**Background**

Makers of flat aluminium heat pipes fill each tube with liquid and then have to close its open end for good. Done by hand, this last seal leaks too often. We want a seal-welding machine with two workplaces, sold to heat-pipe plants. One operator loads one place while the other is being welded.

**Goals**

- Take tubes of 50 x 7 mm with a 1 mm wall, 270 to 650 mm long, up to 3 kg each. A change of length needs no new parts.
- Keep every tube upright, open end up, until it is sealed.
- Press the end flat with at least 12 kN and weld it leak-tight across its full width under argon.
- Seal 120 tubes an hour with one operator.
- Let the welding engineer trim the torch's position, and its angle along the seam by 5 degrees either way.

**Constraints**

- About 12 machines a year, each built to order. It is a mid-priced machine: cost matters, but a leaking seal costs the customer more.
- At most 2.3 m wide, 1.0 m deep and 2.7 m high with its supply lines, and 550 kg.
- One single-phase 230 V, 32 A socket, shop air at 0.5 MPa, bottled argon and a 110 mm fume pipe.
- It stands in a welding bay open only to trained people with eye protection. The front stays open to the operator; opening the rear must stop the machine.
- After a stop or a power cut, no tube or part may fall and a closed clamp must let go. Fingers must be kept out of closing parts.
- We have a general machine shop with turning, milling, sheet-metal work, welding and assembly. The usual suppliers offer castings, mouldings, extrusions, heat treatment, coatings, electronics, drives and fluid power.

**Design reasoning**

**1. What the tube asks for**

The wall's mid-line is 2 x 43 + π x 6 = 105 mm long, so the tube flattens to about 53 x 2 mm. That is the seam. Tube length varies by 380 mm, yet the seam should stay at one height, where torch, clamp and fume suction can be fixed.

**2. Lift the tube, not the tools**

The liquid rules out laying the tube down. One option is to stand it on a fixed foot and move clamp and torch to its end, but each clamp weighs about 16 kg. Lifting a 3 kg tube is easier. So each tube stands in a nest under a deck and rises through it into a fixed clamp, with its end at 1308 mm.

Each lift travels 705 mm. A 270 mm tube seals 28 mm below the upper stop. A 650 mm tube loads under the steady with 56 mm left above the lower stop.

**3. Closing the end**

At 0.5 MPa, 12 kN takes an air cylinder of about 175 mm bore. A toggle is smaller, but its force changes with wall thickness. A 50 mm hydraulic cylinder at 7 MPa gives π/4 x 50² x 7 = 13.7 kN.

- The jaws open 11 mm and pinch after 9 of the 10 mm stroke. Their 6 mm land presses with 13,700 / (53 x 6) = 43 MPa.
- The jaw works 25 mm above the rod, so the ram sees 343 N m. Bronze gibs and a wear plate take it. A floating T-head keeps side load off the rod.
- The C45 body carries the pinch round the tube's slot through two sides 17 mm thick and 44 high. Tension and bending give about 90 MPa where the side datum's screw holes weaken them, before the local rise there and at the anvil's 2 mm root radius. Fatigue at both has to be worked out before release.
- A 32 mm air cylinder first pushes the tube against a side datum with 400 N, so every seam starts at the same place.

**4. Keeping a long tube upright**

The nest has 0.2 mm of play over about 25 mm of grip, so the top of a 650 mm tube could wander 5 mm. A floating steady, 8 mm wide inside, cuts that to about 1 mm. It rests on two posts, and the table picks it up when a short tube needs the height. Funnels in the steady and deck guide, and bevels on the jaws, lead the tube in. The steady's funnel is 6 mm wide each side and catches 6.5 mm of lean; at 4 mm it would catch 4.5 and miss tubes above about 560 mm.

**5. One beam for two seams**

An arc torch heats the jaws for longer and needs its electrode dressed. A fibre laser puts a narrow line of heat on the joint. At 120 an hour each tube has 30 s, and a 53 mm seam at 20 mm/s takes 2.7 s. A second laser would mostly stand idle, so one head runs between stations 315 mm apart. That spacing comes from the lifts: 130 mm to the motor's side and 173 to the cable tray's side.

Power is the open question. Melting 1 mm² of section at 20 mm/s takes about 53 W. With 15 % absorbed, 500 W leaves 75 W, and the jaws draw heat too. Weld samples must settle speed and depth.

**6. Three axes from one section**

Shuttle and lifts share one extruded section, 85 mm wide, with a 15 mm rail and a 16 x 10 ball screw. Two angular-contact bearings take the thrust, and the far bearing floats.

The 400 W servo gives 1.27 x 2π x 0.9 / 0.010 = 718 N. A lift with tube and steady weighs about 8 kg and needs some 80 N. The motor is oversized, but one size serves all three axes. The price is a 2150 N peak in a jam.

Lift motors stand beside the foot on a 1:1 belt, which saves height, and have brakes. The shuttle's motor sits in line.

**7. Aiming the beam**

The beam reaches from x = 461 to 913 mm; the seams lie between 494 and 861. Hand slides give 20 mm across the seam and 50 mm of focus. A pivot with arc slots leans the head 6 degrees each way.

Leaning moves the spot 255 x sin 6° = 27 mm along the seam. One way, the shuttle has room to follow. That lean also lowers the nozzle by 17 mm, and it stands only about 4.5 mm above the clamp guard, so the head is raised before it is leaned. The opposite lean lifts the spot, as the beam lies 174 mm from the pivot: 5 degrees raise it by 16 mm and shift it by 23. So the head hangs low on its slide, with about 19 mm left downwards in focus; with only 4, 4 / 174 would allow little more than 1 degree. The shuttle can go 26 mm past the left seam before its limit switch; standing 15 mm further right, it would have 11.

Upright, the slide could sink the nozzle 14 mm past the guard's face. So the head is leaned before it is lowered, and after each trim the shuttle first passes both clamps at creep speed.

**8. Frame, deck and line**

The frame is welded from 50 x 3 mm tube, with laser, chiller and oil pack stacked in a rack 700 mm wide. The deck is 15 mm aluminium, 36 kg. In steel it would weigh 106 kg and take the machine past 550 kg. Weld scatter stays in the oversize deck holes; dowels carry the clamps' line to the lifts, shuttle and head.

**9. Stops, cables and hoses**

The stop button or any rear door, on hood or cabinet, drops the drives, the laser interlock and the switched 24 V. The lift brakes close, the air vents and the oil valves spring to "open". A check valve at each oil valve lets one clamp hold while the other moves.

Chains of 48 mm bending radius feed the nests and head. The fibre is laid at 200 mm radius, with a free bow of 150 over the gantry. Four oil hoses cross the deck to the rack.

**Making**

- Frame: sawn tube and laser-cut sheet, welded and powder-coated. Twelve a year pays for no press tools.
- Brackets, carriages and tables: milled 6061, anodised. Castings would need patterns for a dozen sets.
- Clamp bodies and rams: milled C45, nickel-plated; jaws, gibs and wear plates: phosphor bronze.
- Module bodies: about 33 m of extrusion a year, with seats milled in one set-up. Each lift body is drilled through its own rail, so the two stay a marked pair.
- Hood: slotted 40 mm bar, 30 mm in its doors, and acrylic panes.
- Nests and tube guides: milled acetal, which does not mark the tube.
- Bought: servos, screws, rails, bearings, cylinders, slides, laser, head, chiller, oil pack, valves and control gear.

**Assembly and service**

1. Weld and coat the frame, then lower the control plate in from above.
2. Build each module on the bench and stand the lifts on the frame.
3. Fit clamps, guides and hood posts to the deck, bolt it down and dowel the lifts.
4. Add risers, shuttle and head.
5. Close the hood, then fit duct, screen and cabinet doors.
6. Load the rack and lay the last cables, hoses and fibre.

The rails are greased through side ports without stripping an axis. The belt covers come off from the front.

**Check**

- Tube lengths: met. The longest tubes can lean up to 5.2 mm, and the steady's funnel catches 6.5.
- Upright handling and 3 kg: met. The steady holds the top to about 1 mm, and a lift needs some 80 of its servo's 718 N.
- Closing force: to be tested. The rod gives 13.7 kN, but the 343 N m press the ram on its guides with about 6.5 kN above and below. At a friction of 0.1 that takes 1.3 kN and leaves 12.4.
- Leak-tight seam: to be tested.
- 120 an hour: to be tested. Motions and weld add up to about 8 s a tube, leaving 22 s for handling.
- Torch position: met, with 50 mm of focus and 20 mm across the seam, though the guard's slot lets the beam use less than 4 of those 20. Angle: met on both seams; 6 degrees one way and 5 the other, where the spot rises 16 mm and shifts 23, with 19 and, short of the limit switch, 26 in hand.
- Size: met without the light curtains, about 2.04 x 0.87 x 2.36 m with supply lines and doors shut, the loose mains plug apart. The curtains may add at most 0.13 m in front; measured stopping times must show whether that is enough.
- Mass: not shown. The estimates give 485 to 505 of the 550 kg allowed, without the curtains, screens, screw brakes, accumulator, rated panes and shroud, whose masses have to be added first.
- Supply: met, 5500 W at about 25 of 32 A; the air cylinders are sized for 0.5 MPa, and the fume pipe is 110 mm.
- Nothing falls: met by the lift brakes, built to hold about the motor's 1.27 N m where the load puts 80 x 0.010 / 2π = 0.13 on them, as long as the belt between brake and screw is whole. A torn belt drops the table, so each lift screw needs its own brake, let into the foot, as only 22 mm are free below the pulley.
- Clamp lets go: missed. The valves take the pressure off, but the pump stops too, so nothing draws the jaws back. An accumulator on the oil pack, still to be sized, must do it.
- Rear: met. The hood's and the cabinet's doors all have guard switches. Screws alone would hold the cabinet's doors shut but not stop the machine, so each carries a coded magnet on a 54 mm stand, which reaches in to a switch on the centre post.
- Fingers: missed. Nothing screens the lifts or the shuttle, which can push with up to 2150 N behind the open front. Each needs a light curtain in front, placed by its stopping time, and the lifts fixed screens beside them. A curtain may stop only its own axis, or loading one place would halt the weld at the other. At the clamps, the guard's 4 mm slot keeps fingers out: the jaws lie 3.5 mm below its face, where EN ISO 13857 asks for 2. A 6 mm slot would need 10. The argon's flow through the narrow slot has to be tested.
- Cost: not costed; the parts list must be priced before the machine is offered.

The main weakness is the hood. It is open at front and top round a class 4 beam, and its panes have no laser rating. The bay must be run as a laser-controlled area. Even there, the hood needs laser-rated panes, and the head a metal shroud against stray beams to the front and top.

The panes' rating and the shroud's shape have to be worked out from the reflections that can reach them.

The model that follows does not have the light curtains and screens, the screw brakes, the accumulator, the rated panes or the shroud; all of them hold up its release.

design.py (build123d, millimetres) builds the pieces and their assembly, and ends with product, the parts list, where each made piece names the folder of its shop programs. Its other words: bodies: what moves as one, the first standing still; joins: how the copies of a body hold; joints: a tree, each at 0 in the pose drawn; stops: copies that meet at the end of a range; couples: gears, screws, belts and cables; followers: pushed along until they touch; cables: drawn only; order: each copy with the way it comes from, and how far; show: about six seconds of the product at work; yearly: how many are made in a year; spec: the ratings, loads, sizes and flows of such a product; drives: what moves each axis; tools: tool points with their payload. Part 1 of 5:

FILE: design.py
"""Twin-station seal-welding machine: two lifts raise tubes into hydraulic pinch clamps, and a laser head on a shuttle welds them shut."""
import math
from collections import defaultdict

from build123d import *


UP, DOWN, RIGHT, LEFT, BACK, FRONT = (0, 0, 1), (0, 0, -1), (1, 0, 0), (-1, 0, 0), (0, 1, 0), (0, -1, 0)
CUT = Mode.SUBTRACT
STEEL, ALLOY, PROFILE, WHITE, BLACK = "mild steel S235", "aluminium 6061-T6", "aluminium 6063-T6", "#dcdfda paint", "black plastic"


def grid(xs, ys):
    return [(x, y) for x in xs for y in ys]


def pair(half, middle=0):
    return (middle - half, middle + half)


# Screws: pitch, tap drill, clearance hole, counterbore, cap head, button head, key
PITCH = {3: 0.5, 4: 0.7, 5: 0.8, 6: 1, 8: 1.25, 10: 1.5, 16: 2}
TAP_DRILL = {3: 2.5, 4: 3.3, 5: 4.2, 6: 5, 8: 6.8, 10: 8.5, 16: 14}
CLEARANCE = {3: 3.4, 4: 4.5, 5: 5.5, 6: 6.6, 8: 9, 10: 11}
COUNTERBORE = {4: 8, 5: 9.5, 6: 11, 8: 14, 10: 17}
CAP_HEAD = {3: 5.5, 4: 7, 5: 8.5, 6: 10, 8: 13, 10: 16}
BUTTON_HEAD = {3: 5.7, 4: 7.6, 5: 9.5, 6: 10.5, 8: 14, 10: 17.5}
KEY = {3: 2.5, 4: 3, 5: 4, 6: 5, 8: 6, 10: 8}
WASHER = {5: (5.3, 10, 1), 6: (6.4, 12, 1.6)}
lead_in, oversize = 0.5, 7.5  # oversize: holes for M6 that take up the welded frame's scatter
dowel, dowel_length, long_dowel_length, pin, pin_length = 6, 20, 32, 4, 16  # ISO 2338
dowel_seat, dowel_hole, pin_seat, pin_hole = dowel - 0.03, dowel + 0.02, pin - 0.03, pin + 0.02  # reamed: tight in one piece, sliding in the other

# Welded frame
tube, tube_wall, tube_corner = 50, 3, 5
frame_width, rack_width, frame_depth = 1200, 700, 750
frame_bottom, frame_top, shelf_top = 60, 1220, 910
panel, thin = 2, 1.5
edge_break = 0.25  # brushed onto the open edges of sheets that are too large for the tumbler
middle_y, setback_y = 335, 145  # posts at the cabinet's wall and at the open right front
post_length = frame_top - frame_bottom
short_post_length = post_length - 2 * tube
rack_span, frame_span = rack_width - tube, frame_width - 2 * tube
sill_top = frame_bottom + tube
pan_top = sill_top + panel
cabinet_y = middle_y + tube / 2
cabinet_depth = frame_depth - tube - cabinet_y
foot_plate, foot_plate_thick, foot_thread = 60, 20, 16
hose_notch, hose_notch_y = (80, 200), 480
hook_rod, hook_radius, hook_rise, hook_z, hook_lengths = 12, 18, 50, 910, (328, 255)
hook_y, hook_stays_x = middle_y - tube / 2 - hook_rod / 2, (300, 980)
hook_stay_length = cabinet_y - tube_corner - panel - hook_y - hook_rod / 2
cover_width, cover_height, cover_flange, cover_stand, cover_gap = 564, 1090, 14, 17, 6  # folded doors that lap the frame on a seal
cover_z, cover_screw_x, cover_screws_z, cover_pull_x, cover_hinges_z = (frame_bottom + frame_top) / 2, 13, (-450, 0, 450), 50, pair(400)  # across from the centre post's middle
cover_middle = (cover_width + cover_gap) / 2
seal_lip, seal_grip, seal_squeeze = 1.5, 7, 1
seal_base = cover_stand - cover_flange + seal_squeeze
butt_d, butt_length, butt_pin, butt_stand = 12, 40, 7, 12  # weld-on hinge
standoff_d, standoff_length = 7.2, cover_stand - 1  # self-clinching: the sheet flows into a groove under its flush head
shelf_bearers_x, pack_lugs, pack_lug_thick, clinch_hole_m6 = pair(185, -rack_width / 2), grid(pair(100), [420]), 4, 8.7  # under the laser's feet and the oil tank
rivet_nut_d, rivet_nut_flange, rivet_nut_length = 7, 1, 11
frame_earth, deck_earth, plate_earth, cover_earth, lug_thick, lug_length = (1100, 480), (1000, 600), (-420, -300), (200, 0), 0.8, 24
wall_holes, wall_hole = [(467, 150), (782, 150), (645, 225), (960, 225), (340, 1140), (657, 1140), (1040, 1140)], 36
left_panel_holes, right_panel_holes, mains_hole = [(500, 780), (620, 780)], [(430, 750), (430, 890)], (640, 220)
plug_d, plug_at = 66, (1290, 800)
fan_at, fan_screws, fan_thick, fan_filter_thick, isolator_at = (530, 1020), 52.5, 25, 10, (620, 760)
air_unit_at, gas_valve_at, dump_valve_at, valve_screws = (430, 620), (430, 820), (430, 420), grid(pair(28), [0])

# Deck and stations
deck_thick, deck_chamfer = 15, 0.5
deck_top = frame_top + deck_thick
stations, beam_y = (520, 835), 140
deck_bolts_x = (120, 440, 760, 1080)
deck_bolts = grid(deck_bolts_x, (middle_y, frame_depth - tube / 2))
deck_cable_holes, deck_cable_hole = [(960, 440), (640, 480)], 44
deck_air_holes, deck_air_hole = [(300, 200), (1055, 200)], 24
button_boxes_x, button_x, button_box_screws = (340, 657), 35, grid(pair(50), [20])
reset_lead_x = 20
valve_island_at, valve_island_screws = (1036, 80), grid(pair(26), [0])
guide_size, guide_slot, guide_corner, guide_screws = (90, 50, 35), (56, 11), 4.3, grid(pair(38), pair(17))  # passes the sealed end, 53 x 2 and 2.5 off the axis
guide_funnel, guide_top_funnel = 5, 3
sensor_drop, sensor_reach = 19, 15

# Hood of slotted bars; a slot is its half outline: half width, depth
bar, door_bar, bar_core = 40, 30, TAP_DRILL[8]
SLOT = {bar: [(4.1, 0), (4.1, 4.3), (10.2, 4.3), (10.2, 7), (5, 12.3)], door_bar: [(4.1, 0), (4.1, 2.2), (8.2, 2.2), (8.2, 4.8), (4, 9)]}
key_hole, core_thread = 7, 22
hood_height, gantry_height, gantry_y = 620, 385, 240
hood_top = deck_top + hood_height
gantry_top = hood_top + gantry_height
hood_posts = grid((bar / 2, frame_width - bar / 2), (bar / 2, frame_depth - bar / 2))
hood_span, hood_side = frame_width - 2 * bar, frame_depth - 2 * bar
pane, pane_lap, door_pane_lap, pane_play, gasket_back, gasket_gap = 5, 10, 7, 1.5, 1.5, 4.4
pane_notch, ties_x = (200, 80), (95, 355)
door_width, door_height, door_gap, door_z, door_ajar, door_swing = 555, 568, 3, deck_top + 8, 24, 100
hinge_heights, hinge_stand, hinge_leaf, nut_pitch = (110, 457), 8, 5, 24
pull_offset, magnet_thick, magnet_drop, guard_switch_size = 16, 8, 24, (44, 20, 50)
magnet_stand = 54  # holds a cabinet cover's magnet 2.5 from the switch on the centre post

# Linear module: X along it from the drive end, Y across, Z up from its base
module_half, module_wall, module_floor, module_side, module_top = 42.5, 4, 8, 50, 77
raw_floor, seat_half, seat_runout, seat_corner, groove_side = 9.5, 29.5, 8, 7.5, 9  # the seats of rail and bearing housing are milled down to module_floor in one set-up
end_pins, end_pin_depth = grid(pair(14), [module_floor / 2]), 10
grease_z, grease_port, grease_pose, block_nipple = 25.5, 10, 400, 25  # ports that line up with the guide blocks' nipples
ports, port_boss, port_thread = grid(pair(35), (12, 42)), 5, 14
cover_outside, cover_inside = [(40.5, 61), (25, module_top)], [(37, 61), (24, 74.5)]
cover_seat, cover_screws_y = cover_inside[1][1], pair(8)
screw_height, screw_d, screw_lead, journal, screw_end = 49, 16, 10, 12, 10
rail_width, rail_height, rail_pitch, rail_end, rail_seat, block_top, block_screws_y = 15, 12.5, 60, 20, 7.2, 32, pair(20.5)
carriage_length, slider_length, carriage_top, block_spacing = 100, 42, 80, 26
carriage_half = [(28, block_top), (28, 52), (54, 52), (54, carriage_top), (42, carriage_top), (42, 59), (28, 59), (28, 68)]
carriage_back, carriage_side, block_screw_seat = carriage_half[-1][1], carriage_half[2][0], block_top + 12
carriage_screws, carriage_pins = grid(pair(28), pair(48)), grid([0], pair(48))
nut_d, nut_flange, nut_circle = 28, 10, 38  # DIN 69051 ball nut
nut_screws = [(nut_circle / 2 * math.cos(math.radians(a)), screw_height + nut_circle / 2 * math.sin(math.radians(a))) for a in (0, 45, 135, 180)]
bearing_d, bearing_width, tail_bearing_d = 28, 8, 26  # 7001 and 6000
tail_journal, tail_float = screw_end + 0.01, 1  # the inner ring is pressed on, the outer floats in an H7 bore
housing_length, housing_shoulder, housing_screws_y, cap_thick = 22, 61, pair(23), 3
housing_foot, housing_foot_top, housing_foot_screw, housing_dowel = 47, 21, 40, 29
cap_screws, cap_gap = grid(pair(12.7), pair(12.7)), 0.4  # the outer rings stand proud of the housing, so the cap clamps them at any tolerance
coupling_x, coupling_length, coupling_hub, coupling_screw_y = -3, 40, 15, 11
KEYS = {10: (3, 1.8, 1.4, 18), 14: (5, 3, 2.3, 16)}  # DIN 6885 by shaft: width, depth in the shaft and in the hub, length
screw_key_z, motor_key_z, pulley_screw_z = -29, 20, 3.5
end_plate_thick, tail_shoulder, motor_plate_thick, buffer_d, buffer_length = 15, 3, 20, 28, 25
motor_frame, motor_pilot, motor_shaft, motor_flange = 60, 50, 14, 7  # 60 mm servo flange, holes on a 70 circle
motor_screws = grid(pair(24.75), pair(24.75))
motor_length, brake_motor_length, encoder_length = 82, 122, 20
switch_screws_z, flag_screws, flag_z = (22, 32), pair(5), 66

# Shuttle
shuttle_origin, shuttle_length, shuttle_housing, shuttle_rail = (842, 305, 1426), 690, 56, (106, 580)  # far enough left to follow a leant beam
shuttle_pose, shuttle_switches, shuttle_spare_holes = 438, (170, 210, 618), (70, 270, 370, 470, 570)
risers_x, riser_thick, riser_depth, pad_length, pad_thick = (227, 617), 25, 86, 126, 14
riser_height = shuttle_origin[2] - deck_top - 2 * pad_thick
pad_screws, riser_screws_y, riser_dowel_depth = grid(pair(48), pair(23)), pair(25), 13
shuttle_tray_x, shuttle_tray_width, shuttle_tray_screw = (81, 757), 62, 16
chain_width, chain_thick, chain_radius, chain_pitch, chain_lug, chain_screws = 30, 20, 48, 20, 24, pair(11)
chain_way = 15  # the brackets' opening, as high as the inside of the links
chain_face_screws, chain_end_screws = [(-chain_lug / 2, y, -chain_thick / 2) for y in chain_screws], [(0, y, 0) for y in chain_screws]
shuttle_chain_y, shuttle_chain_loop, shuttle_chain_end, shuttle_chain_straight = 380, 270, 540, 124
shuttle_tray_z = shuttle_origin[2] + carriage_top - 2 * chain_radius - chain_thick - thin

# Lifts
lift_y, lift_z, lift_length, lift_housing, lift_rail = 277, 186, 1010, 8, (60, 940)
lift_poses, lift_switches, lift_home = (804, 674), (125, 818), (335, 250)
steady_rest, stop_post, stop_post_height, stop_post_sink, block_flange = 902, 12, 21, 4.5, 11.5  # the posts carry only the steady, by its guide block
stop_posts = grid([steady_rest - block_flange - stop_post / 2], pair(23.5))
stop_tube_length, stop_flange, stop_flange_thick, stop_tube_screws = 115, 48, 5, grid(pair(19), [0])  # holds the upper buffer out through the steady
belt_centres, pulley_d, pulley_teeth, belt_width, tension = 90, 37, 24, 15, 2  # 5M belt
drive_plate_thick, belt_cover_depth, drive_plate_y, drive_plate_z, belt_cover_screw_z = 10, 46, (-126.5, module_half), (2, 80), 61
belt_cover_lip, belt_guard_screws_y = 8, (-110, -60)
mount_thick, mount_width, mount_screws_y, mount_edge_screws = 15, 80, pair(20), pair(25)
foot_y, foot_ear, foot_screws = (170, 314), (70, 286), grid(pair(28), [182]) + [(57, 301)]  # the rear screw stands clear of the module, on an ear
upright_x = (pan_top + mount_thick - lift_z, 55)
shim_thick = 2  # picked to bring the hanger level with the frame's top
hanger_x = (944, frame_top - shim_thick - lift_z)
upright_screws, hanger_screws_x = grid([40], pair(11)), (960, 995)
hanger_dowels = grid(stations, [lift_y + mount_thick / 2])
straps_x, strap_size, strap_tray_screw = (79, 460, 900), (40, 190, 5), 112
lift_tray_x, lift_tray_y, lift_tray_flange = (-36, 964), (102, 173), 20
lift_chain_y, lift_chain_end, lift_chain_loop, lift_chain_straight = 153, 940, 474, 424
plate_thick, lift_plate_x, lift_plate_half, table_screws_x, table_pins_x = 12, (-50, 38), 57, (-30, 0, 30), pair(15)
table_x, table_y = (-134, 112), (-40, lift_y - carriage_top - beam_y)
nest_block_x, nest_block_half, nest_block_height, nest_floor, nest_channel = (-72, 112), 30, 38, 5, 20
nest_block_screws, nest_screw_x, nest_screw_seat = grid((-55, 95), pair(20)), 38, 15.6
nest_end, nest_dowel_x, nest_dowel_stand, nest_funnel = 64, 54, 12, 3  # the dowel lets the nest in one way round only
tube_half, tube_thick, tube_skin, tube_gap = 25, 7, 1, 8  # the work, a flat tube 50 x 7 x 1, 270 to 650 long, and its way through the steady
nest_stroke, nest_cylinder, nest_cylinder_x = 20, 25, (-134, -97)
nest_cylinder_screws, nest_rod_x, nest_pusher_x, nest_rod_thread = [(-127, -9), (-104, 9)], -80, (-28, -49, -75), 12.5  # toe, shoulder, back
anchor_x, anchor_thick, anchor_screws_x, anchor_hole = (-170, -110), 16, (-127, -117), 11
anchor_y = lift_y - thin - chain_thick / 2 - 2 * chain_radius - beam_y
steady_x, steady_bar_x, steady_screws_x = (-110, 56), (-135, 66), (-102, -68)
steady_funnel, steady_funnel_half = 6, 22
finger_x, finger_width, finger_thick, finger_reach, finger_screws_z = -86, 14, 10, 78, pair(9)

# Pinch clamp, about the tube's axis on the deck
clamp_half, clamp_y, clamp_wall, clamp_heights = 50, (-120, 75), 25, (90, 44, 73)  # front wall, sides, anvil
pocket_half, pocket_y, pocket_floor, pocket_corner, clamp_slot = 33, (clamp_y[0] + clamp_wall, 9), 17, 10, (62, 14)
anvil_face, anvil_root = pocket_y[1] + 1, 2  # the sides carry the pinch round the tube's slot, and meet the anvil in a radius
ram_height, ram_y, ram_stroke, ram_opening, ram_play = 45, (-94, -15), 10, 11, 0.05
ram_half, ram_neck = pocket_half - 0.5, 23  # it touches only bronze: the wear plate below, the gibs above and beside its neck
wear_thick, wear_screws = 8, grid([0], pair(20))
rod_stand, rod_thread, rod_pitch, rod_thread_length = 8, 20, 1.5, 20  # female rod end M20 x 1.5
tee_d, tee_neck, tee_y, tee_float = 27, 16, (-100, -85, -75), 1  # collar's end, head's back and crown; it floats in the ram, so the rod takes no side load
gib_x, gib_half, gib_thick, gib_y, gib_screw_x = (ram_neck + ram_play, clamp_half), 43, 12, -50, 41.5  # gibs and wear plate take the moment of the jaw above the rod
gib_screws_y, gib_top, gib_screw_sink = pair(7, gib_y - 23) + pair(7, gib_y + 23), clamp_heights[1] + gib_thick, 6.5
nipple_at = (gib_y, 30)  # feeds the gap beside the ram
jaw_width, jaw_depth, jaw_thick, jaw_bevel, jaw_screws, anvil_nose = 56, 25, 12, 6, grid(pair(16), [17]), tube_thick / 2
seam_y = beam_y + anvil_nose - tube_skin
jaw_seat, ram_nose = clamp_heights[2] - jaw_thick, anvil_nose - ram_opening
cylinder_half, cylinder_length, cylinder_gland, piston_length, cylinder_screws = 45, 80, 22, 25, grid(pair(32), pair(32, ram_height))
oil_ports, oil_thread = [(-177, 60), (-141, 36)], 13.16  # G1/4
clamp_screws = grid(pair(14), [clamp_y[0] + clamp_wall / 2]) + grid(pair(25), [55])
clamp_dowels, clamp_dowel_depth, dowel_slot = grid(pair(gib_screw_x), [-40]), 13, 8  # the left dowel locates the body; the right one, in a slot along their line, only keeps it square
datum_x, datum_y, datum_height, datum_ramp = (tube_half + 0.2, 48.5), (-6.5, anvil_face), jaw_seat - 1 - clamp_heights[1], (4, 6)  # ramps lead the tube up and the sealed end down
datum_screw, datum_setting, datum_washer = (39, sum(datum_y) / 2), 1.5, (5.3, 15, 2)  # a DIN 7349 washer bridges the slot
guard_y, guard_z, beam_slot, toe_notch = (pocket_y[0] + 0.5, 40), (37, 76.5), (66, 4), (10, 59)  # no finger reaches the jaws or the gap behind the ram
guard_screws = [(gib_y, gib_top - gib_thick / 2), (25, gib_top - gib_thick / 2)]
pusher_height, pusher_stroke, pusher_x, pusher_pitch = 66, 25, (35, 102, 117), 1.25  # toe, shoulder, back; M10 x 1.25 rod
pusher_nose, nose_length, side_rod_stand, side_rod_thread, toe_top = 30, 26, 34, 22, 58  # M30 x 1.5 nose of a 32 bore round cylinder
bracket_x, bracket_half, bracket_base, bracket_wall, bracket_screws, bracket_screw_seat = (60, 157), 22, clamp_heights[1], 12, grid((80, 120), [0]), 15

# Head bracket, about the top of the shuttle's carriage
head_plate_thick, base_half, base_y, head_chain_x = 15, 58, (-57, 96), 38
arm_x, arm_y, arm_top, arm_screws_y = -4, (-173, 50), 155, (-42, 0, 42)
gussets_y, gusset_top, gusset_foot_screw, gusset_screws_z = pair(27.5), 145, -35, (60, 125)
seam_slide_at, seam_slide_thick, seam_base_screws, seam_table_screws, seam_travel = (-120, 63), 11, grid(pair(35), pair(30)), grid(pair(25), pair(25)), 10
post_x = arm_x + head_plate_thick + 2 * seam_slide_thick
post_y, post_z, cheek_screws_z = (-185, -80), (24, 154), (34, 114, 143)
cheek_outline = [(29, 19), (108, 19), (108, 155), (-8, 155), (-8, 107), (29, 107)]
tilt_pivot, tilt_screws, tilt_angle = (60, 57), [(95, 52), (76, 86)], 6
tilt_x, tilt_z, tilt_half, focus_base_screws = (51, 118, 132), (42, 129), 37, grid(pair(29), (60, 110))
tilt_relief = (57, 72)  # above this corner the web stands back, and clears the post at full lean
head_y = seam_y - shuttle_origin[1]
focus_x, focus_half, focus_range, focus_lift = (tilt_x[2], 156, 178), 45, (-23, 27), 15  # the table stands this far up its slide, so that a leant head can follow the spot down
focus_table_screws, head_screws = grid(pair(37), (55, 119)), grid(pair(17), (62, 124))
head_plate_x, head_plate_z, head_x, head_bottom = 192, (42, 143), 234, -18
nozzle_d, nozzle_length, nozzle_bore, nozzle_thread, tip_thread, tip_length, thread_length = 25, 140, 14, 22, 18, 28, 10  # both 1 mm pitch

# Fume duct
duct_at, pipe_d, pipe_wall, pipe_z, elbow_radius, hose_d, hose_z = (495, 520), 110, 3, 2290, 62, 98, (1385, 2078)
pipe_start, pipe_end, pipe_clip_x, pipe_arm_thick = duct_at[0] + elbow_radius, 1240, 780, 5
clip_ear = (0, -pipe_d / 2 - 8, gantry_top + pipe_arm_thick - pipe_z)
suction_x, suction_y, suction_height, suction_screws = (495, 875), 238, 100, grid(pair(38), [0])
manifold_screws = grid(pair(46), pair(46))

# Screen box and control plate
screen_box, screen_box_depth, screen_box_at = 262, 100, (-131, -10, 1540)
screen_cutout, screen_y, switch_y, switch_x, button_hole = (192, 138), 28, -87, 50, 22.5  # 7 inch panel, 22 mm buttons
box_nuts_y, lid_screws_x, lid_screw_depth, box_cable_at = pair(80), pair(90), 12, (-70, 55)
lid_flange, lid_play, clinch_hole = 20, 0.25, 4.2
control_size, control_thick, control_at, boss_length, boss_d, boss_chamfer = (900, 800), 5, (600, 700), 20, 20, 2.5
control_bosses = grid(pair(420), pair(370))
drives_at, drive_screws = grid((-330, -250, -170), [270]), grid([0], pair(87))
filter_at, filter_screws = (-60, 270), grid([0], pair(57))
controller_at, controller_screws = (200, 270), grid(pair(147.5), pair(25))
din_rails_y, din_length, din_screws_x = (40, -180), 760, (-370, 0, 370)
board_at, board_size, board_screws, board_spacer, board_thick = (200, -310), (100, 70), grid(pair(45), pair(30)), 10, 1.6
board_terminals, board_terminal_y = (-30, 10, (-26, 0, 26)), 28  # supply, inputs, outputs

# Units in the rack
laser_at, chiller_at, power_pack_at = (-350, 15, shelf_top), (-360, 260, frame_top + panel), (-320, 40, pan_top)
rack_front = 483
fibre_radius, bow_radius, coil_at, coil_turns = 200, 150, (-260, 290), 3  # the tightest bends of the laid fibre and of its free bow


# ---------------------------------------------------------------- features

def on_x(x, points):
    return [(x, y, z) for y, z in points]


def on_y(y, points):
    return [(x, y, z) for x, z in points]


def on_z(z, points):
    return [(x, y, z) for x, y in points]


def shifted(points, by):
    return [tuple(a + b for a, b in zip(point, by)) for point in points]


def mirrored(half):
    """A closed outline from its right half."""
    return half + [(-u, v) for u, v in reversed(half)]


def block(xs, ys, zs, mode=Mode.ADD):
    with Locations((min(xs), min(ys), min(zs))):
        Box(abs(xs[1] - xs[0]), abs(ys[1] - ys[0]), abs(zs[1] - zs[0]), align=Align.MIN, mode=mode)


def boss(points, face, d, length, mode=Mode.ADD):
    with Locations(*[Plane(point, z_dir=face) for point in points]):
        Cylinder(d / 2, length, align=(Align.CENTER, Align.CENTER, Align.MIN), mode=mode)


def drill(points, face, d, depth):
    boss(points, -Vector(face), d, depth, CUT)


def tap(points, face, size, depth):
    """Blind threads, drilled three pitches deeper."""
    drill(points, face, size, depth)
    drill(points, face, TAP_DRILL[size], depth + 3 * PITCH[size])


def counterbore(points, face, size, sink, depth):
    drill(points, face, CLEARANCE[size], depth)
    drill(points, face, COUNTERBORE[size], sink)


def countersink(points, face, d, size):
    with Locations(*[Plane(point, z_dir=-Vector(face)) for point in points]):
        Cone(d / 2 + size, d / 2, size, align=(Align.CENTER, Align.CENTER, Align.MIN), mode=CUT)


def seat(point, face, d, depth):
    """A bore with a lead-in."""
    drill([point], face, d, depth)
    countersink([point], face, d, lead_in)


def outline(plane, points, radius=0):
    with BuildSketch(plane) as sketch:
        Polygon(*points, align=None)
        if sketch.sketch.faces()[0].normal_at().dot(plane.z_dir) < 0:
            Polygon(*reversed(points), align=None, mode=Mode.REPLACE)
        if radius:
            fillet(sketch.vertices(), radius)
    return sketch.sketch


def rounded(plane, us, vs, radius):
    return outline(plane, [(us[0], vs[0]), (us[1], vs[0]), (us[1], vs[1]), (us[0], vs[1])], radius)


def slots(plane, points, length, width, angle=0):
    with BuildSketch(plane) as sketch:
        with Locations(*points):
            SlotOverall(length, width, rotation=angle)
    return sketch.sketch


def hexagon(plane, across):
    with BuildSketch(plane) as sketch:
        RegularPolygon(across / 2, 6, major_radius=False)
    return sketch.sketch


def turned(profile):
    """Revolves (radius, z) points about Z."""
    revolve(outline(Plane.XZ, profile), Axis.Z)


def plate(xs, ys, thick, radius=0):
    extrude(rounded(Plane.XY, xs, ys, radius), thick)


def break_edges(edges, size):
    """A size of 0 leaves the blank as it is cut."""
    if size:
        chamfer(edges, size)


def rim(part):
    """A flat piece's outline, on both faces."""
    faces = part.faces().sort_by(Axis.Z)
    return faces[0].outer_wire().edges() + faces[-1].outer_wire().edges()


def cut_edges(part):
    """The tops and ends of a channel that lies along X."""
    ends = part.faces().sort_by(Axis.X)
    return list(dict.fromkeys(edge for face in (ends[0], ends[-1], *part.faces().group_by(Axis.Z)[-1]) for edge in face.edges()))


def tray(length, width, flanges, thick=thin):
    """Sheet bent over a radius of its thickness, given outside: flanges maps a side to its height. Flanges that meet close their corners."""
    corner = 2 * thick
    half = [size / 2 - corner * any(side[k] for side in flanges) for k, size in enumerate((length, width))]
    block(pair(half[0]), pair(half[1]), (0, thick))
    for side, height in flanges.items():
        out, along = half if side[0] else half[::-1]
        plane = Plane((0, 0, 0), x_dir=side, z_dir=Vector(side).cross(Vector(UP)))
        extrude(bend_section(plane, out, thick), along, both=True)
        ear = 0 if len(flanges) < 4 else corner if side[1] else thick - 0.3
        extrude(rounded(plane, (out + thick, out + corner), (corner, height), 0), along + ear, both=True)


def bend_section(plane, out, thick):
    corner = 2 * thick
    with BuildSketch(plane) as sketch:
        with Locations((out, corner)):
            Circle(corner)
            Circle(thick, mode=CUT)
            Rectangle(corner, corner, align=(Align.MIN, Align.MAX), mode=Mode.INTERSECT)
    return sketch.sketch


# ---------------------------------------------------------------- frame

def square_tube(length):
    plate(pair(tube / 2), pair(tube / 2), length, tube_corner)
    extrude(rounded(Plane.XY, pair(tube / 2 - tube_wall), pair(tube / 2 - tube_wall), tube_corner - tube_wall), length, mode=CUT)


def make_post(length=post_length):
    with BuildPart() as part:
        square_tube(length)
    return part.part


def make_short_post():
    return make_post(short_post_length)


def make_rack_rail():
    return make_post(rack_span)


def make_sill():
    return make_post(frame_span)


def make_left_rail(length=frame_depth - 2 * tube, hole=middle_y - tube):
    with BuildPart() as part:
        square_tube(length)
        drill([(-tube / 2, 0, hole)], LEFT, foot_thread + 2, tube_wall)  # passes a foot's stud, or vents the post under it
    return part.part


def make_right_rail():
    return make_left_rail(frame_depth - tube, setback_y)


def make_deck_rail():
    with BuildPart() as part:
        square_tube(frame_span)
        drill([(tube / 2, 0, x - tube) for x in deck_bolts_x], RIGHT, boss_d + 0.25, tube_wall)
    return part.part


def make_centre_post():
    with BuildPart() as part:
        square_tube(short_post_length)
        drill(on_y(tube / 2, grid(pair(cover_screw_x), [short_post_length / 2 + z for z in cover_screws_z])), BACK, rivet_nut_d, tube_wall)
        drill(on_y(-tube / 2, grid(pair(cover_screw_x), pair(nut_pitch / 2, short_post_length / 2))), FRONT, rivet_nut_d, tube_wall)  # for the guard switches
    return part.part


def make_rail_cap():
    with BuildPart() as part:
        plate(pair(tube / 2), pair(tube / 2), panel, tube_corner)
    return part.part


def make_foot_plate():
    with BuildPart() as part:
        plate(pair(foot_plate / 2), pair(foot_plate / 2), foot_plate_thick, tube_corner)
        drill([(0, 0, foot_plate_thick)], UP, foot_thread, foot_plate_thick)
    return part.part


def make_levelling_foot():
    with BuildPart() as part:
        turned([(0, 0), (32, 0), (32, 8), (14, 18), (foot_thread / 2, 18), (foot_thread / 2, 90), (0, 90)])
        extrude(hexagon(Plane.XY.offset(18), 19), 8)
    return part.part


def make_lift_pad():
    with BuildPart() as part:
        plate((-mount_width / 2, foot_ear[0]), (0, middle_y - 1.5 * tube), 10)
        drill(on_z(10, shifted(foot_screws, (0, -tube))), UP, 6, 10)
    return part.part


def make_base_pan(broken=edge_break):
    with BuildPart() as part:
        plate((0, frame_span), (2 * tube_corner, frame_depth - 2 * tube_corner), panel, 2)
        block(pair(tube / 2 + 6, frame_span / 2), (frame_depth - tube - 6, frame_depth), (0, panel), CUT)  # round the centre post's weld
        drill([(x + dx - tube, y, panel) for x in stations for dx, y in foot_screws], UP, 8, panel)
        break_edges(rim(part), broken)
    return part.part


def make_shelf(broken=edge_break, xs=(-rack_span, 0), margin=2 * tube_corner, lugs=pack_lugs):
    with BuildPart() as part:
        plate(xs, (margin, frame_depth - margin), panel, 2)
        extrude(rounded(Plane.XY, pair(hose_notch[0]), pair(hose_notch[1] / 2, hose_notch_y), 15), panel, mode=CUT)
        for point in on_z(panel, shifted(lugs, power_pack_at)):
            drill([point], UP, clinch_hole_m6, panel)
        break_edges(rim(part), broken)
    return part.part


def make_rack_top(broken=edge_break):
    return make_shelf(broken, (-rack_width, 0), 0, ())


def make_back_panel():
    with BuildPart() as part:
        plate((0, frame_span), (0, short_post_length - panel), panel)
        drill(on_z(panel, shifted(wall_holes, (-tube, -pan_top))), UP, wall_hole, panel)
    return part.part


def on_side_panel(points):
    return on_z(panel, shifted(points, (-cabinet_y, -sill_top)))


def make_left_panel():
    with BuildPart() as part:
        plate((0, cabinet_depth), (0, short_post_length), panel)
        drill(on_side_panel(left_panel_holes), UP, wall_hole, panel)
    return part.part


def make_right_panel():
    with BuildPart() as part:
        plate((0, cabinet_depth), (0, short_post_length), panel)
        drill(on_side_panel([fan_at]), UP, 114, panel)
        drill(on_side_panel([mains_hole]), UP, 25.5, panel)
        drill(on_side_panel([isolator_at]), UP, button_hole, panel)
        drill(on_side_panel(right_panel_holes), UP, wall_hole, panel)
        drill(on_side_panel(shifted(grid(pair(fan_screws), pair(fan_screws)), fan_at)), UP, CLEARANCE[4], panel)
        drill(on_side_panel([point for at in (air_unit_at, gas_valve_at, dump_valve_at) for point in shifted(valve_screws, at)]), UP, CLEARANCE[4], panel)
    return part.part


def cover_standoffs():
    return grid([cover_screw_x - cover_middle], cover_screws_z)


def make_cabinet_cover(broken=edge_break):
    """Its outer face is z = 0, and its hinges are at +x. The right one is the same door upside down."""
    with BuildPart() as part:
        tray(cover_width, cover_height, dict.fromkeys((LEFT, RIGHT, FRONT, BACK), cover_flange))
        extrude(slots(Plane.XY, grid(pair(70), [side * y for side in (1, -1) for y in range(376, 441, 16)]), 110, 4), thin, mode=CUT)
        break_edges([edge for vent in part.faces().sort_by(Axis.Z)[0].inner_wires() for edge in vent.edges()], broken)  # the seal covers the flanges' edges
        drill(on_z(thin, cover_standoffs()), UP, standoff_d, thin)
        drill(on_z(thin, grid([cover_pull_x - cover_middle], pair(nut_pitch / 2))), UP, CLEARANCE[5], thin)
        drill(on_z(thin, [cover_earth]), UP, CLEARANCE[6], thin)
    return part.part


def make_cover_seal():
    """Grips the edge of a cover's flanges."""
    def band(z, out, inside):
        plane = Plane.XY.offset(z)
        return rounded(plane, pair(cover_width / 2 + out), pair(cover_height / 2 + out), out) - rounded(plane, pair(cover_width / 2 - inside), pair(cover_height / 2 - inside), 0)

    with BuildPart() as part:
        extrude(band(cover_flange - seal_grip, seal_lip, thin + seal_lip), seal_grip + seal_base)
        extrude(band(0, 0, thin), cover_flange, mode=CUT)
    return part.part


def make_cover_standoff():
    return ring(5.1, standoff_d, standoff_length)


def make_hinge_pin():
    """The lower half, welded to the post at -y."""
    with BuildPart() as part:
        boss([(0, 0, 0)], DOWN, butt_d, butt_length)
        block(pair(3), (-butt_stand, 0), (-butt_length, 0))
        boss([(0, 0, 0)], UP, butt_pin, butt_length / 2)
    return part.part


def make_hinge_socket():
    """The upper half, welded to the cover's flange at +x."""
    with BuildPart() as part:
        boss([(0, 0, 0)], UP, butt_d, butt_length)
        block((0, butt_stand), (-1.5, 2), (0, butt_length))
        drill([(0, 0, 0)], DOWN, butt_pin + 0.1, butt_length / 2 + 2)
    return part.part


def make_long_hook(length=hook_lengths[0]):
    with BuildPart() as part:
        with BuildLine(Plane.XZ) as path:
            FilletPolyline((0, 0), (length, 0), (length, hook_rise), radius=hook_radius)
        with BuildSketch(Plane.YZ):
            Circle(hook_rod / 2)
        sweep(path=path.line)
    return part.part


def make_short_hook():
    return make_long_hook(hook_lengths[1])


def make_hook_stay():
    with BuildPart() as part:
        boss([(0, 0, 0)], UP, hook_rod, hook_stay_length)
    return part.part


def make_rivet_nut():
    # As sold; setting it raises a bead behind the tube's wall
    with BuildPart() as part:
        turned([(2.5, rivet_nut_flange), (5, rivet_nut_flange), (5, 0), (rivet_nut_d / 2, 0), (rivet_nut_d / 2, -rivet_nut_length), (2.5, -rivet_nut_length)])
    return part.part


def make_earth_lug():
    with BuildPart() as part:
        boss([(0, 0, 0)], UP, WASHER[6][1], lug_thick)
        block((0, lug_length / 2), pair(3), (0, lug_thick))
        block((lug_length / 2, lug_length), pair(3), (0, 6))
        drill([(0, 0, lug_thick)], UP, WASHER[6][0], lug_thick)
        drill([(lug_length, 0, 3)], RIGHT, 4, 10)
    return part.part


def make_plate_boss():
    with BuildPart() as part:
        boss([(0, 0, 0)], UP, boss_d, boss_length)
        chamfer(part.edges().sort_by(Axis.Z)[-1], boss_chamfer)  # in a deck rail it takes the weld, which is dressed flush
        drill([(0, 0, boss_length)], UP, 6, boss_length)
    return part.part


def make_grommet(hole=wall_hole, wall=panel, lip=3, collar=2):
    """Closed by a membrane, which each lead pierces and which seals round it; the piercings are not drawn."""
    r = hole / 2
    with BuildPart() as part:
        turned([(0, -collar), (r + lip, -collar), (r + lip, 0), (r, 0), (r, wall), (r + 1, wall), (r - 0.5, wall + 2), (r - lip, wall + 2), (r - lip, 1.5 - collar), (0, 1.5 - collar)])
    return part.part


def make_cable_bush():
    return make_grommet(deck_cable_hole, deck_thick, collar=10)  # stands clear of whatever runs over the deck


def make_hose_bush():
    return make_grommet(deck_air_hole, deck_thick)


def make_anchor_bush():
    return make_grommet(anchor_hole, anchor_thick, 1)


def at_stations(points):
    return [(x + dx, beam_y + dy) for x in stations for dx, dy in points]


def pusher_brackets():
    return [(x + side * dx, beam_y) for x, side in zip(stations, (-1, 1)) for dx, _ in bracket_screws]


def make_deck(broken=deck_chamfer):
    with BuildPart() as part:
        plate((0, frame_width), (0, frame_depth), deck_thick, 3)
        break_edges(rim(part), broken)
        extrude(slots(Plane.XY, at_stations([(0, 0)]), 62, 18), deck_thick, mode=CUT)
        holes = {deck_cable_hole: deck_cable_holes, deck_air_hole: deck_air_holes, dowel_seat: at_stations(clamp_dowels) + hanger_dowels,
                 dowel_hole: grid(risers_x, [shuttle_origin[1]]),
                 oversize: deck_bolts,
                 CLEARANCE[8]: hood_posts + at_stations(clamp_screws),
                 CLEARANCE[6]: [(x + dx, lift_y + mount_thick / 2) for x in stations for dx in mount_edge_screws] + [deck_earth],
                 CLEARANCE[4]: [(x + dx, y) for x in button_boxes_x for dx, y in button_box_screws],
                 5: [(x + dx, shuttle_origin[1] + dy) for x in risers_x for dx, dy in pad_screws] + shifted(manifold_screws, duct_at)
                 + [(x + dx, suction_y) for x in suction_x for dx, _ in suction_screws] + pusher_brackets(),
                 4: at_stations(guide_screws) + shifted(valve_island_screws, valve_island_at)}
        for d, points in holes.items():
            drill(on_z(deck_thick, points), UP, d, deck_thick)
        countersink(on_z(0, hood_posts), DOWN, CLEARANCE[8], 4.5)
    return part.part


# ---------------------------------------------------------------- hood

def bar_section(size):
    with BuildSketch() as sketch:
        RectangleRounded(size, size, 2)
        with PolarLocations(size / 2, 4):
            Polygon(*[(-depth, half) for half, depth in mirrored(SLOT[size])], align=None, mode=CUT)
        Circle(bar_core / 2, mode=CUT)
        with GridLocations(0.77 * size, 0.77 * size, 2, 2):
            Circle(size / 16, mode=CUT)
    return sketch.sketch


def slotted_bar(size, length, tapped=(), key_holes=()):
    """tapped: the ends whose core takes an M8; key_holes: (height, face) where a key reaches a screw in the far slot."""
    with BuildPart() as part:
        extrude(bar_section(size), length)
        for end in tapped:
            drill([(0, 0, length * (end == UP))], end, 8, core_thread)
        for z, face in key_holes:
            drill([Vector(0, 0, z) + Vector(face) * size / 2], face, key_hole, size)
    return part.part


def make_hood_post():
    return slotted_bar(bar, hood_height, [DOWN], [(hood_height - bar / 2, RIGHT), (hood_height - bar / 2, BACK)])


def make_hood_bar():
    return slotted_bar(bar, hood_span, [DOWN, UP])


def make_hood_side_bar():
    return slotted_bar(bar, hood_side, [DOWN, UP], [(gantry_y - bar, RIGHT)])


def make_gantry_post():
    return slotted_bar(bar, gantry_height, [DOWN], [(gantry_height - bar / 2, RIGHT)])


def make_door_stile():
    return slotted_bar(door_bar, door_height, [], [(door_bar / 2, RIGHT), (door_height - door_bar / 2, RIGHT)])


def make_door_rail():
    return slotted_bar(door_bar, door_width - 2 * door_bar, [DOWN, UP])


def make_right_pane(notch=False):
    with BuildPart() as part:
        plate((-pane_lap, hood_side + pane_lap), (0, hood_height - bar + SLOT[bar][-1][1] - pane_play), pane)
        if notch:
            extrude(rounded(Plane.XY, pair(pane_notch[0] / 2, hose_notch_y - bar), pair(pane_notch[1]), 15), pane, mode=CUT)
    return part.part


def make_left_pane():
    return make_right_pane(notch=True)


def make_edge_trim():
    """About the middle of the notch's open side."""
    def band(z, by):
        return rounded(Plane.XY.offset(z), pair(pane_notch[0] / 2 + by), pair(pane_notch[1] + by), 15 + by)

    with BuildPart() as part:
        extrude(band(-gasket_back, 6), pane + 2 * gasket_back)
        extrude(band(0, 7) - band(0, 0), pane, mode=CUT)
        extrude(band(-gasket_back, -gasket_back), pane + 2 * gasket_back, mode=CUT)
        block(pair(pane_notch[0]), (-2 * pane_notch[1], 0), pair(2 * pane), CUT)
    return part.part


def make_cable_tie():
    """About the top of the gantry's bar; its loop leaves the fibre free to slide."""
    with BuildPart() as part:
        with BuildSketch(Plane.YZ) as loop:
            inside = Polygon((-bar / 2, 0), (-bar / 2, -bar), (bar / 2, -bar), (38, -3), (33, 9), align=None)
            offset(amount=1.2)
            add(inside, mode=CUT)
        extrude(loop.sketch, 2.4, both=True)
        block(pair(4), (-bar / 2 - 6, -bar / 2), (-14, -6))
    return part.part


def make_door_pane():
    with BuildPart() as part:
        plate((door_bar - door_pane_lap, door_width - door_bar + door_pane_lap), (door_bar - SLOT[door_bar][-1][1], door_height - door_bar + SLOT[door_bar][-1][1] - pane_play), pane)
        chamfer(part.edges().filter_by(Axis.Z), door_pane_lap)
    return part.part


def make_pane_gasket(length=hood_height - bar / 2 - BUTTON_HEAD[8] / 2, lap=pane_lap):
    with BuildPart() as part:
        block((-lap - gasket_back, 0), pair(SLOT[bar][0][0]), (0, length))
        block((-lap, 0), pair(gasket_gap / 2), (0, length), CUT)
    return part.part


def make_door_gasket():
    return make_pane_gasket(door_height - door_bar - BUTTON_HEAD[8], door_pane_lap)


def make_slot_cover():
    (half, _), (_, lip), *_ = SLOT[bar]
    with BuildPart() as part:
        extrude(outline(Plane.XY, mirrored([(half + 1.4, -0.6), (half + 1.4, 0), (half, 0), (half, lip), (half + 0.8, lip), (half, lip + 1.5)])), gantry_height)
        block(pair(half - 1), (1, lip + 1.5), (0, gantry_height), CUT)
    return part.part


def make_bar_cap():
    with BuildPart() as part:
        plate(pair(bar / 2), pair(bar / 2), 3, 2)
        boss([(0, 0, 0)], DOWN, bar_core + 0.15, 10)
    return part.part


def make_slot_nut():
    """Its shoulders, at z = 0, bear under the slot's lips."""
    with BuildPart() as part:
        block(pair(20), pair(7), (-3.5, 0))
        block(pair(20), pair(3.9), (0, 2))
        drill(on_z(2, grid(pair(nut_pitch / 2), [0])), UP, 5, 5.5)
    return part.part


def hinge_half(reach, knuckles):
    with BuildPart() as part:
        block((math.copysign(7.5, reach), reach + math.copysign(12, reach)), (-hinge_stand, hinge_leaf - hinge_stand), pair(24))
        for z0, z1 in knuckles:
            boss([(0, 0, z0)], UP, 14, z1 - z0)
            block((0, math.copysign(8, reach)), (0.5 - hinge_stand, hinge_leaf - hinge_stand), (z0, z1))
        drill(on_y(hinge_leaf - hinge_stand, grid([reach], pair(nut_pitch / 2))), BACK, CLEARANCE[5], hinge_leaf)
        if len(knuckles) == 2:
            boss([(0, 0, -24)], UP, 6, 48)
            boss([(0, 0, 24)], UP, 14, 6)
            extrude(rounded(Plane.XY.offset(25).rotated((0, 0, door_swing)), (0, 16), (-hinge_stand, 0), 0), 5)  # stop for the stile
        else:
            drill([(0, 0, 24)], UP, 6.05, 48)
    return part.part


def make_hinge_leaf():
    return hinge_half(-bar / 2 - door_gap / 2, [(-24, -10), (10, 24)])


def make_hinge_flap():
    return hinge_half(door_bar / 2 + door_gap / 2, [(-10, 10)])


def make_door_pull():
    """The grip stands beside the screws, so that a key reaches them."""
    with BuildPart() as part:
        plate((-pull_offset - 9, 11), pair(40), hinge_leaf, 4)
        boss(on_z(0, grid([-pull_offset], pair(32))), UP, 12, 32)
        boss([(-pull_offset, -42, 32)], BACK, 14, 84)
        drill(on_z(hinge_leaf, grid([0], pair(nut_pitch / 2))), UP, CLEARANCE[5], hinge_leaf)
    return part.part


def make_guard_magnet():
    with BuildPart() as part:
        plate(pair(22), pair(12), magnet_thick, 3)
        drill(on_z(magnet_thick, grid(pair(nut_pitch / 2), [0])), UP, CLEARANCE[5], magnet_thick)
        drill(on_z(magnet_thick, grid(pair(nut_pitch / 2), [0])), UP, BUTTON_HEAD[5] + 1, magnet_thick - hinge_leaf)
    return part.part


def make_magnet_stand():
    """Stands on a cabinet cover's inner face; the pull's screws hold it."""
    with BuildPart() as part:
        plate(pair(12), pair(22), magnet_stand, 2)
        for z, face in ((0, DOWN), (magnet_stand, UP)):
            tap(on_z(z, grid([0], pair(nut_pitch / 2))), face, 5, 12)
    return part.part


def make_guard_switch():
    """About the middle of its flange, on the bar's inner face; the door shuts against the back of its body."""
    width, depth, height = guard_switch_size
    stop = magnet_thick + door_bar - bar
    with BuildPart() as part:
        block(pair(width / 2), (-bar / 2, 12), (0, hinge_leaf))
        block(pair(width / 2), (-bar / 2 - height, -bar / 2), (stop, stop + depth))
        drill(on_z(hinge_leaf, grid(pair(nut_pitch / 2), [0])), UP, CLEARANCE[5], hinge_leaf)
    return part.part


# ---------------------------------------------------------------- linear modules

def body_section():
    with BuildSketch(Plane.YZ) as sketch:
        Rectangle(2 * module_half, module_side, align=(Align.CENTER, Align.MIN))
        with Locations((0, raw_floor)):
            Rectangle(2 * (module_half - module_wall), module_side, align=(Align.CENTER, Align.MIN), mode=CUT)
        with Locations(*ports):
            Circle(port_boss)
            Circle(TAP_DRILL[5] / 2, mode=CUT)
        with Locations(*grid(pair(module_half), (15, 39))):
            Rectangle(1.2, 1.5, mode=CUT)
    return sketch.sketch


def rail_holes(rail):
    return [rail[0] + x for x in range(rail_end, rail[1], rail_pitch)]


def housing_screws(housing):
    return grid((housing + housing_length / 2, housing + housing_foot_screw), housing_screws_y)


def module_seats(length, housing):
    """The groove, against whose nearer shoulder the rail is set, and the bearing housing's seat; both run out at the ends."""
    plane, out = Plane.XY.offset(module_floor), 3 * seat_corner
    return rounded(plane, (-out, length + out), (-rail_width / 2, groove_side), 0) + rounded(plane, (-out, housing + housing_foot + seat_runout), pair(seat_half), seat_corner)


def module_body(length, rail, housing, mounts, switches, blocks, pinned_ends):
    """blocks: where the guide blocks stand to be greased."""
    with BuildPart() as part:
        extrude(body_section(), length)
        extrude(module_seats(length, housing), raw_floor - module_floor, mode=CUT)
        for x, face in ((0, LEFT), (length, RIGHT)):
            drill(on_x(x, ports), face, 5, port_thread)
            if face in pinned_ends:
                drill(on_x(x, end_pins), face, pin_hole, end_pin_depth)
        for d, points in {4: grid(rail_holes(rail), [0]), 5: housing_screws(housing), dowel_hole: grid([housing + housing_dowel], housing_screws_y)}.items():
            drill(on_z(0, points), DOWN, d, raw_floor)
        for d, points in mounts.items():
            drill(on_z(0, points), DOWN, d, raw_floor)
        drill(on_y(module_half, grid(switches, switch_screws_z)), BACK, 3, module_wall)
        drill(on_y(-module_half, grid([x - block_nipple for x in blocks], [grease_z])), FRONT, grease_port, module_wall)
    return part.part


def shuttle_mounts(points):
    return [(shuttle_origin[0] - x + dx, dy) for x in risers_x for dx, dy in points]


def make_shuttle_body():
    mounts = {CLEARANCE[5]: shuttle_mounts(pad_screws), dowel_hole: shuttle_mounts([(0, 0)])}
    return module_body(shuttle_length, shuttle_rail, shuttle_housing, mounts, shuttle_switches + shuttle_spare_holes, pair(block_spacing, grease_pose), (LEFT, RIGHT))


def make_lift_body():
    """The rail's sixteen threads are drilled through the rail itself, so that they share its pitch; body and rail stay a marked pair."""
    mounts = {5: upright_screws + grid(straps_x + hanger_screws_x, mount_screws_y), 4: stop_posts}
    return module_body(lift_length, lift_rail, lift_housing, mounts, lift_switches + lift_home, (*pair(block_spacing, grease_pose), steady_rest), (RIGHT,))


def cover_section():
    return outline(Plane.YZ, mirrored(cover_outside) + mirrored(cover_inside)[::-1])


def cover_screws(length, housing):
    return on_z(module_top, grid((housing + 15, length + end_plate_thick / 2), cover_screws_y))


def make_lift_cover(length=lift_length, housing=lift_housing, key_holes=()):
    with BuildPart() as part:
        extrude(cover_section(), length + end_plate_thick)
        drill(cover_screws(length, housing), UP, CLEARANCE[4], module_top - cover_seat)
        for point in key_holes:
            drill([point], UP, 6.6, module_top - cover_seat)
    return part.part


def make_shuttle_cover():
    over_coupling = [(coupling_x + z, -coupling_screw_y, module_top) for z in coupling_screws()]
    return make_lift_cover(shuttle_length, shuttle_housing, over_coupling)


def rail_section(play=0):
    half = rail_width / 2 + play
    return outline(Plane.YZ, mirrored([(half, 0), (half, 6), (half - 1.5, 7.5), (half - 1.5, 9), (half, 10.5), (half, rail_height + play)]))


def make_lift_rail(length=lift_rail[1]):
    with BuildPart() as part:
        extrude(rail_section(), length)
        holes = on_z(rail_height, grid(rail_holes((0, length)), [0]))
        drill(holes, UP, CLEARANCE[4], rail_height)
        drill(holes, UP, 7.5, rail_height - rail_seat)
    return part.part


def make_shuttle_rail():
    return make_lift_rail(shuttle_rail[1])


def make_guide_block():
    height = block_top - module_floor
    with BuildPart() as part:
        block(pair(20), pair(17), (4.5, height - 1))
        block(pair(block_flange), pair(26), (height - 9, height))
        boss([(-20, 0, grease_z - module_floor)], LEFT, 5, block_nipple - 17)  # elbow nipple
        boss([(-block_nipple, 0, grease_z - module_floor)], FRONT, 4.5, 12)
        extrude(rail_section(0.03), 20, both=True, mode=CUT)
        drill(on_z(height, grid([0], block_screws_y)), UP, 5, 9)
    return part.part


def make_carriage():
    half = carriage_length / 2
    with BuildPart() as part:
        extrude(outline(Plane.YZ, mirrored(carriage_half)), half, both=True)
        drill([(half, 0, screw_height)], RIGHT, screw_d + 2, carriage_length)
        seat((-half, 0, screw_height), LEFT, nut_d + 0.1, 48)
        tap(on_x(-half, nut_screws), LEFT, 5, 12)
        counterbore(on_z(carriage_back, grid(pair(block_spacing), block_screws_y)), UP, 5, carriage_back - block_screw_seat, carriage_back - block_top)
        tap(on_z(carriage_top, carriage_screws), UP, 5, 12)
        drill(on_z(carriage_top, carriage_pins), UP, pin_seat, end_pin_depth)
        tap(on_y(carriage_side, grid(flag_screws, [flag_z])), BACK, 3, 6)
    return part.part


def make_slider():
    with BuildPart() as part:
        extrude(outline(Plane.YZ, mirrored(carriage_half)), slider_length / 2, both=True)
        drill([(slider_length / 2, 0, screw_height)], RIGHT, buffer_d + 1, slider_length)
        counterbore(on_z(carriage_back, grid([0], block_screws_y)), UP, 5, carriage_back - block_screw_seat, carriage_back - block_top)
        tap(on_z(carriage_top, [(0, y) for _, y in carriage_screws[:2]]), UP, 5, 12)
    return part.part


def key_outline(shaft, z):
    """On the floor of the keyway in a shaft along Z."""
    width, deep, _, length = KEYS[shaft]
    return slots(Plane.YZ.offset(shaft / 2 - deep), [(0, z)], length, width, 90)


def make_screw_key(shaft=screw_end, z=screw_key_z):
    with BuildPart() as part:
        extrude(key_outline(shaft, z), KEYS[shaft][0])
    return part.part


def make_motor_key():
    return make_screw_key(motor_shaft, motor_key_z)


def make_lift_screw(length=lift_length - lift_housing, keyed=True):
    """Along Z, from the bearing housing's outer face."""
    shoulder, tail = 2 * bearing_width, length + tail_shoulder
    with BuildPart() as part:
        turned([(0, -44), (4.5, -44), (screw_end / 2, -43.5), (screw_end / 2, -14), (journal / 2, -14), (journal / 2, shoulder), (7.5, shoulder), (screw_d / 2, shoulder + 2),
                (screw_d / 2, tail - 2), (7, tail), (tail_journal / 2, tail), (tail_journal / 2, tail + 10.5), (4.5, tail + 11), (0, tail + 11)])
        if keyed:
            extrude(key_outline(screw_end, screw_key_z), screw_end, mode=CUT)
    return part.part


def make_shuttle_screw():
    return make_lift_screw(shuttle_length - shuttle_housing, keyed=False)

def make_ball_nut():
    with BuildPart() as part:
        boss([(0, 0, screw_height)], LEFT, 48, nut_flange)
        block((-nut_flange, 0), pair(24), pair(20, screw_height), Mode.INTERSECT)
        boss([(0, 0, screw_height)], RIGHT, nut_d, 47)
        nipple = (-nut_flange / 2, 0, (module_side + cover_outside[0][1]) / 2)  # on an extension through the gap under the cover
        boss([nipple], FRONT, 5, carriage_side - 5)
        boss(shifted([nipple], (0, 5 - carriage_side, 0)), FRONT, 6.5, 4)
        drill([(47, 0, screw_height)], RIGHT, screw_d + 0.05, 47 + nut_flange)
        drill(on_x(0, nut_screws), RIGHT, CLEARANCE[5], nut_flange)
    return part.part


def make_bearing_housing():
    """The outer rings' face is x = 0."""
    with BuildPart() as part:
        extrude(outline(Plane.YZ.offset(cap_gap), mirrored([(29, module_floor), (29, housing_shoulder), (17.5, housing_shoulder), (17.5, cover_seat)])), housing_length - cap_gap)
        block((housing_length, housing_foot), pair(29), (module_floor, housing_foot_top))
        drill([(0, 0, screw_height)], LEFT, 23, housing_length)
        seat((cap_gap, 0, screw_height), LEFT, bearing_d, 2 * bearing_width - cap_gap)
        tap(on_x(cap_gap, shifted(cap_screws, (0, screw_height))), LEFT, 4, 9)
        drill(on_z(module_floor, housing_screws(0)), DOWN, CLEARANCE[5], housing_shoulder - module_floor)
        drill(on_z(module_floor, grid([housing_dowel], housing_screws_y)), DOWN, dowel_seat, housing_foot_top - module_floor)
        tap(on_z(cover_seat, grid([15], cover_screws_y)), UP, 4, 7)
    return part.part


def make_bearing_cap():
    with BuildPart() as part:
        plate(pair(17.5), pair(17.5), cap_thick, 4)
        drill([(0, 0, cap_thick)], UP, 23, cap_thick)
        drill(on_z(cap_thick, cap_screws), UP, CLEARANCE[4], cap_thick)
    return part.part


def ring(inside, outside, length):
    with BuildPart() as part:
        boss([(0, 0, 0)], UP, outside, length)
        drill([(0, 0, length)], UP, inside, length)
    return part.part


def make_thrust_inner_ring():
    return ring(journal, 17.5, bearing_width)


def make_thrust_outer_ring():
    return ring(17.6, bearing_d, bearing_width)


def make_tail_inner_ring():
    return ring(screw_end, 15.1, bearing_width)


def make_tail_outer_ring():
    return ring(15.2, tail_bearing_d, bearing_width)


def make_locknut():
    with BuildPart() as part:
        extrude(hexagon(Plane.XY.offset(2), 17), 8)
        boss([(0, 0, 0)], UP, 16.5, 2)
        drill([(0, 0, 10)], UP, journal, 10)
    return part.part


def make_buffer():
    return ring(screw_d + 2, buffer_d, buffer_length)


def make_stop_tube():
    bore = screw_d / 2 + 1
    with BuildPart() as part:
        turned([(bore, 0), (stop_flange / 2, 0), (stop_flange / 2, stop_flange_thick), (buffer_d / 2, stop_flange_thick), (buffer_d / 2, stop_tube_length), (bore, stop_tube_length)])
        drill(on_z(0, stop_tube_screws), DOWN, CLEARANCE[4], stop_flange_thick)
    return part.part


def make_stop_post():
    with BuildPart() as part:
        boss([(0, 0, 0)], UP, stop_post, stop_post_height)
        counterbore([(0, 0, stop_post_height)], UP, 4, stop_post_sink, stop_post_height)
    return part.part


def make_end_plate():
    with BuildPart() as part:
        extrude(outline(Plane.YZ, mirrored([(module_half, 0), (module_half, 54), (23.5, cover_seat)])), end_plate_thick)
        drill([(end_plate_thick, 0, screw_height)], RIGHT, 20, end_plate_thick)
        seat((end_plate_thick, 0, screw_height), RIGHT, tail_bearing_d, end_plate_thick - tail_shoulder + tail_float)
        counterbore(on_x(end_plate_thick, ports), RIGHT, 5, 6, end_plate_thick)
        drill(on_x(0, end_pins), LEFT, pin_seat, end_pin_depth)
        tap(on_x(0, shifted(stop_tube_screws, (0, screw_height))), LEFT, 4, 9)
        tap(on_z(cover_seat, grid([end_plate_thick / 2], cover_screws_y)), UP, 4, 7)
    return part.part


def make_motor_plate():
    with BuildPart() as part:
        extrude(outline(Plane.YZ, mirrored([(module_half, 0), (module_half, 68), (31, carriage_top)])), motor_plate_thick)
        drill([(0, 0, screw_height)], LEFT, 36, motor_plate_thick)
        seat((0, 0, screw_height), LEFT, motor_pilot + 0.05, 4)
        counterbore(on_x(0, ports), LEFT, 5, 6, motor_plate_thick)
        drill(on_x(motor_plate_thick, end_pins), RIGHT, pin_seat, end_pin_depth)
        tap(on_x(0, shifted(motor_screws, (0, screw_height))), LEFT, 5, 11)
    return part.part


def make_drive_plate():
    motor = (-belt_centres, screw_height)
    with BuildPart() as part:
        extrude(rounded(Plane.YZ, drive_plate_y, drive_plate_z, 2), drive_plate_thick)
        drill([(0, 0, screw_height)], LEFT, 24, drive_plate_thick)
        drill(on_x(0, ports), LEFT, CLEARANCE[5], drive_plate_thick)
        extrude(slots(Plane.YZ, [motor], motor_pilot + 0.2 + 2 * tension, motor_pilot + 0.2), drive_plate_thick, mode=CUT)
        extrude(slots(Plane.YZ, shifted(motor_screws, motor), CLEARANCE[5] + 2 * tension, CLEARANCE[5]), drive_plate_thick, mode=CUT)
        for y, face in zip(drive_plate_y, (FRONT, BACK)):
            tap([(drive_plate_thick / 2, y, belt_cover_screw_z)], face, 4, 9)
        tap(on_z(drive_plate_z[0], grid([drive_plate_thick / 2], belt_guard_screws_y)), DOWN, 4, 9)
    return part.part


def make_belt_cover():
    length, width = drive_plate_y[1] - drive_plate_y[0] + 2 * thin, drive_plate_z[1] - drive_plate_z[0] + 2 * thin + 0.4
    with BuildPart() as part:
        tray(length, width, {**dict.fromkeys((LEFT, RIGHT, BACK), belt_cover_depth), FRONT: belt_cover_lip})  # the low side passes under the pulleys
        drill([(length / 2, belt_cover_screw_z - sum(drive_plate_z) / 2, belt_cover_depth - drive_plate_thick / 2)], RIGHT, CLEARANCE[4], length)
    return part.part


def make_belt_guard():
    with BuildPart() as part:
        plate((belt_cover_lip + 0.5 - belt_cover_depth, 0), drive_plate_y, thin, 2)
        drill(on_z(thin, grid([-drive_plate_thick / 2], belt_guard_screws_y)), UP, CLEARANCE[4], thin)
    return part.part


def motor_section(plane):
    with BuildSketch(plane) as sketch:
        Rectangle(motor_frame, motor_frame)
        with Locations(*[(1.1 * x, 1.1 * y) for x, y in motor_screws]):
            RectangleRounded(15.5, 15.5, 5, mode=CUT)
    return sketch.sketch


def make_shuttle_motor(length=motor_length):
    """The flange's face is z = 0 and the shaft points to +z."""
    with BuildPart() as part:
        extrude(rounded(Plane.XY, pair(motor_frame / 2), pair(motor_frame / 2), 3), -motor_flange)
        extrude(motor_section(Plane.XY), -length)
        boss([(0, 0, 0)], UP, motor_pilot, 3)
        drill(on_z(0, motor_screws), UP, CLEARANCE[5], motor_flange)
        drill([(0, 0, 3)], UP, motor_shaft + 0.05, length + 3)
        drill([(0, 0, -18)], UP, 30.6, 46)
    return part.part


def make_lift_motor():
    return make_shuttle_motor(brake_motor_length)


def make_rotor(keyed=False):
    with BuildPart() as part:
        turned([(0, -80), (motor_shaft / 2, -80), (motor_shaft / 2, -63.95), (15, -63.95), (15, -18.05), (motor_shaft / 2, -18.05), (motor_shaft / 2, 29.5), (6.5, 30), (0, 30)])
        if keyed:
            extrude(key_outline(motor_shaft, motor_key_z), motor_shaft, mode=CUT)
    return part.part


def make_lift_rotor():
    return make_rotor(keyed=True)


def make_encoder():
    with BuildPart() as part:
        extrude(motor_section(Plane.XY), -encoder_length)
        boss([(0, 0, -encoder_length)], DOWN, 50, 2)
        block(pair(16), (-motor_frame / 2 - 10, -motor_frame / 2), (2 - encoder_length, 0))  # sockets for power and encoder
    return part.part


def coupling_screws():
    return coupling_hub / 2, coupling_length - coupling_hub / 2
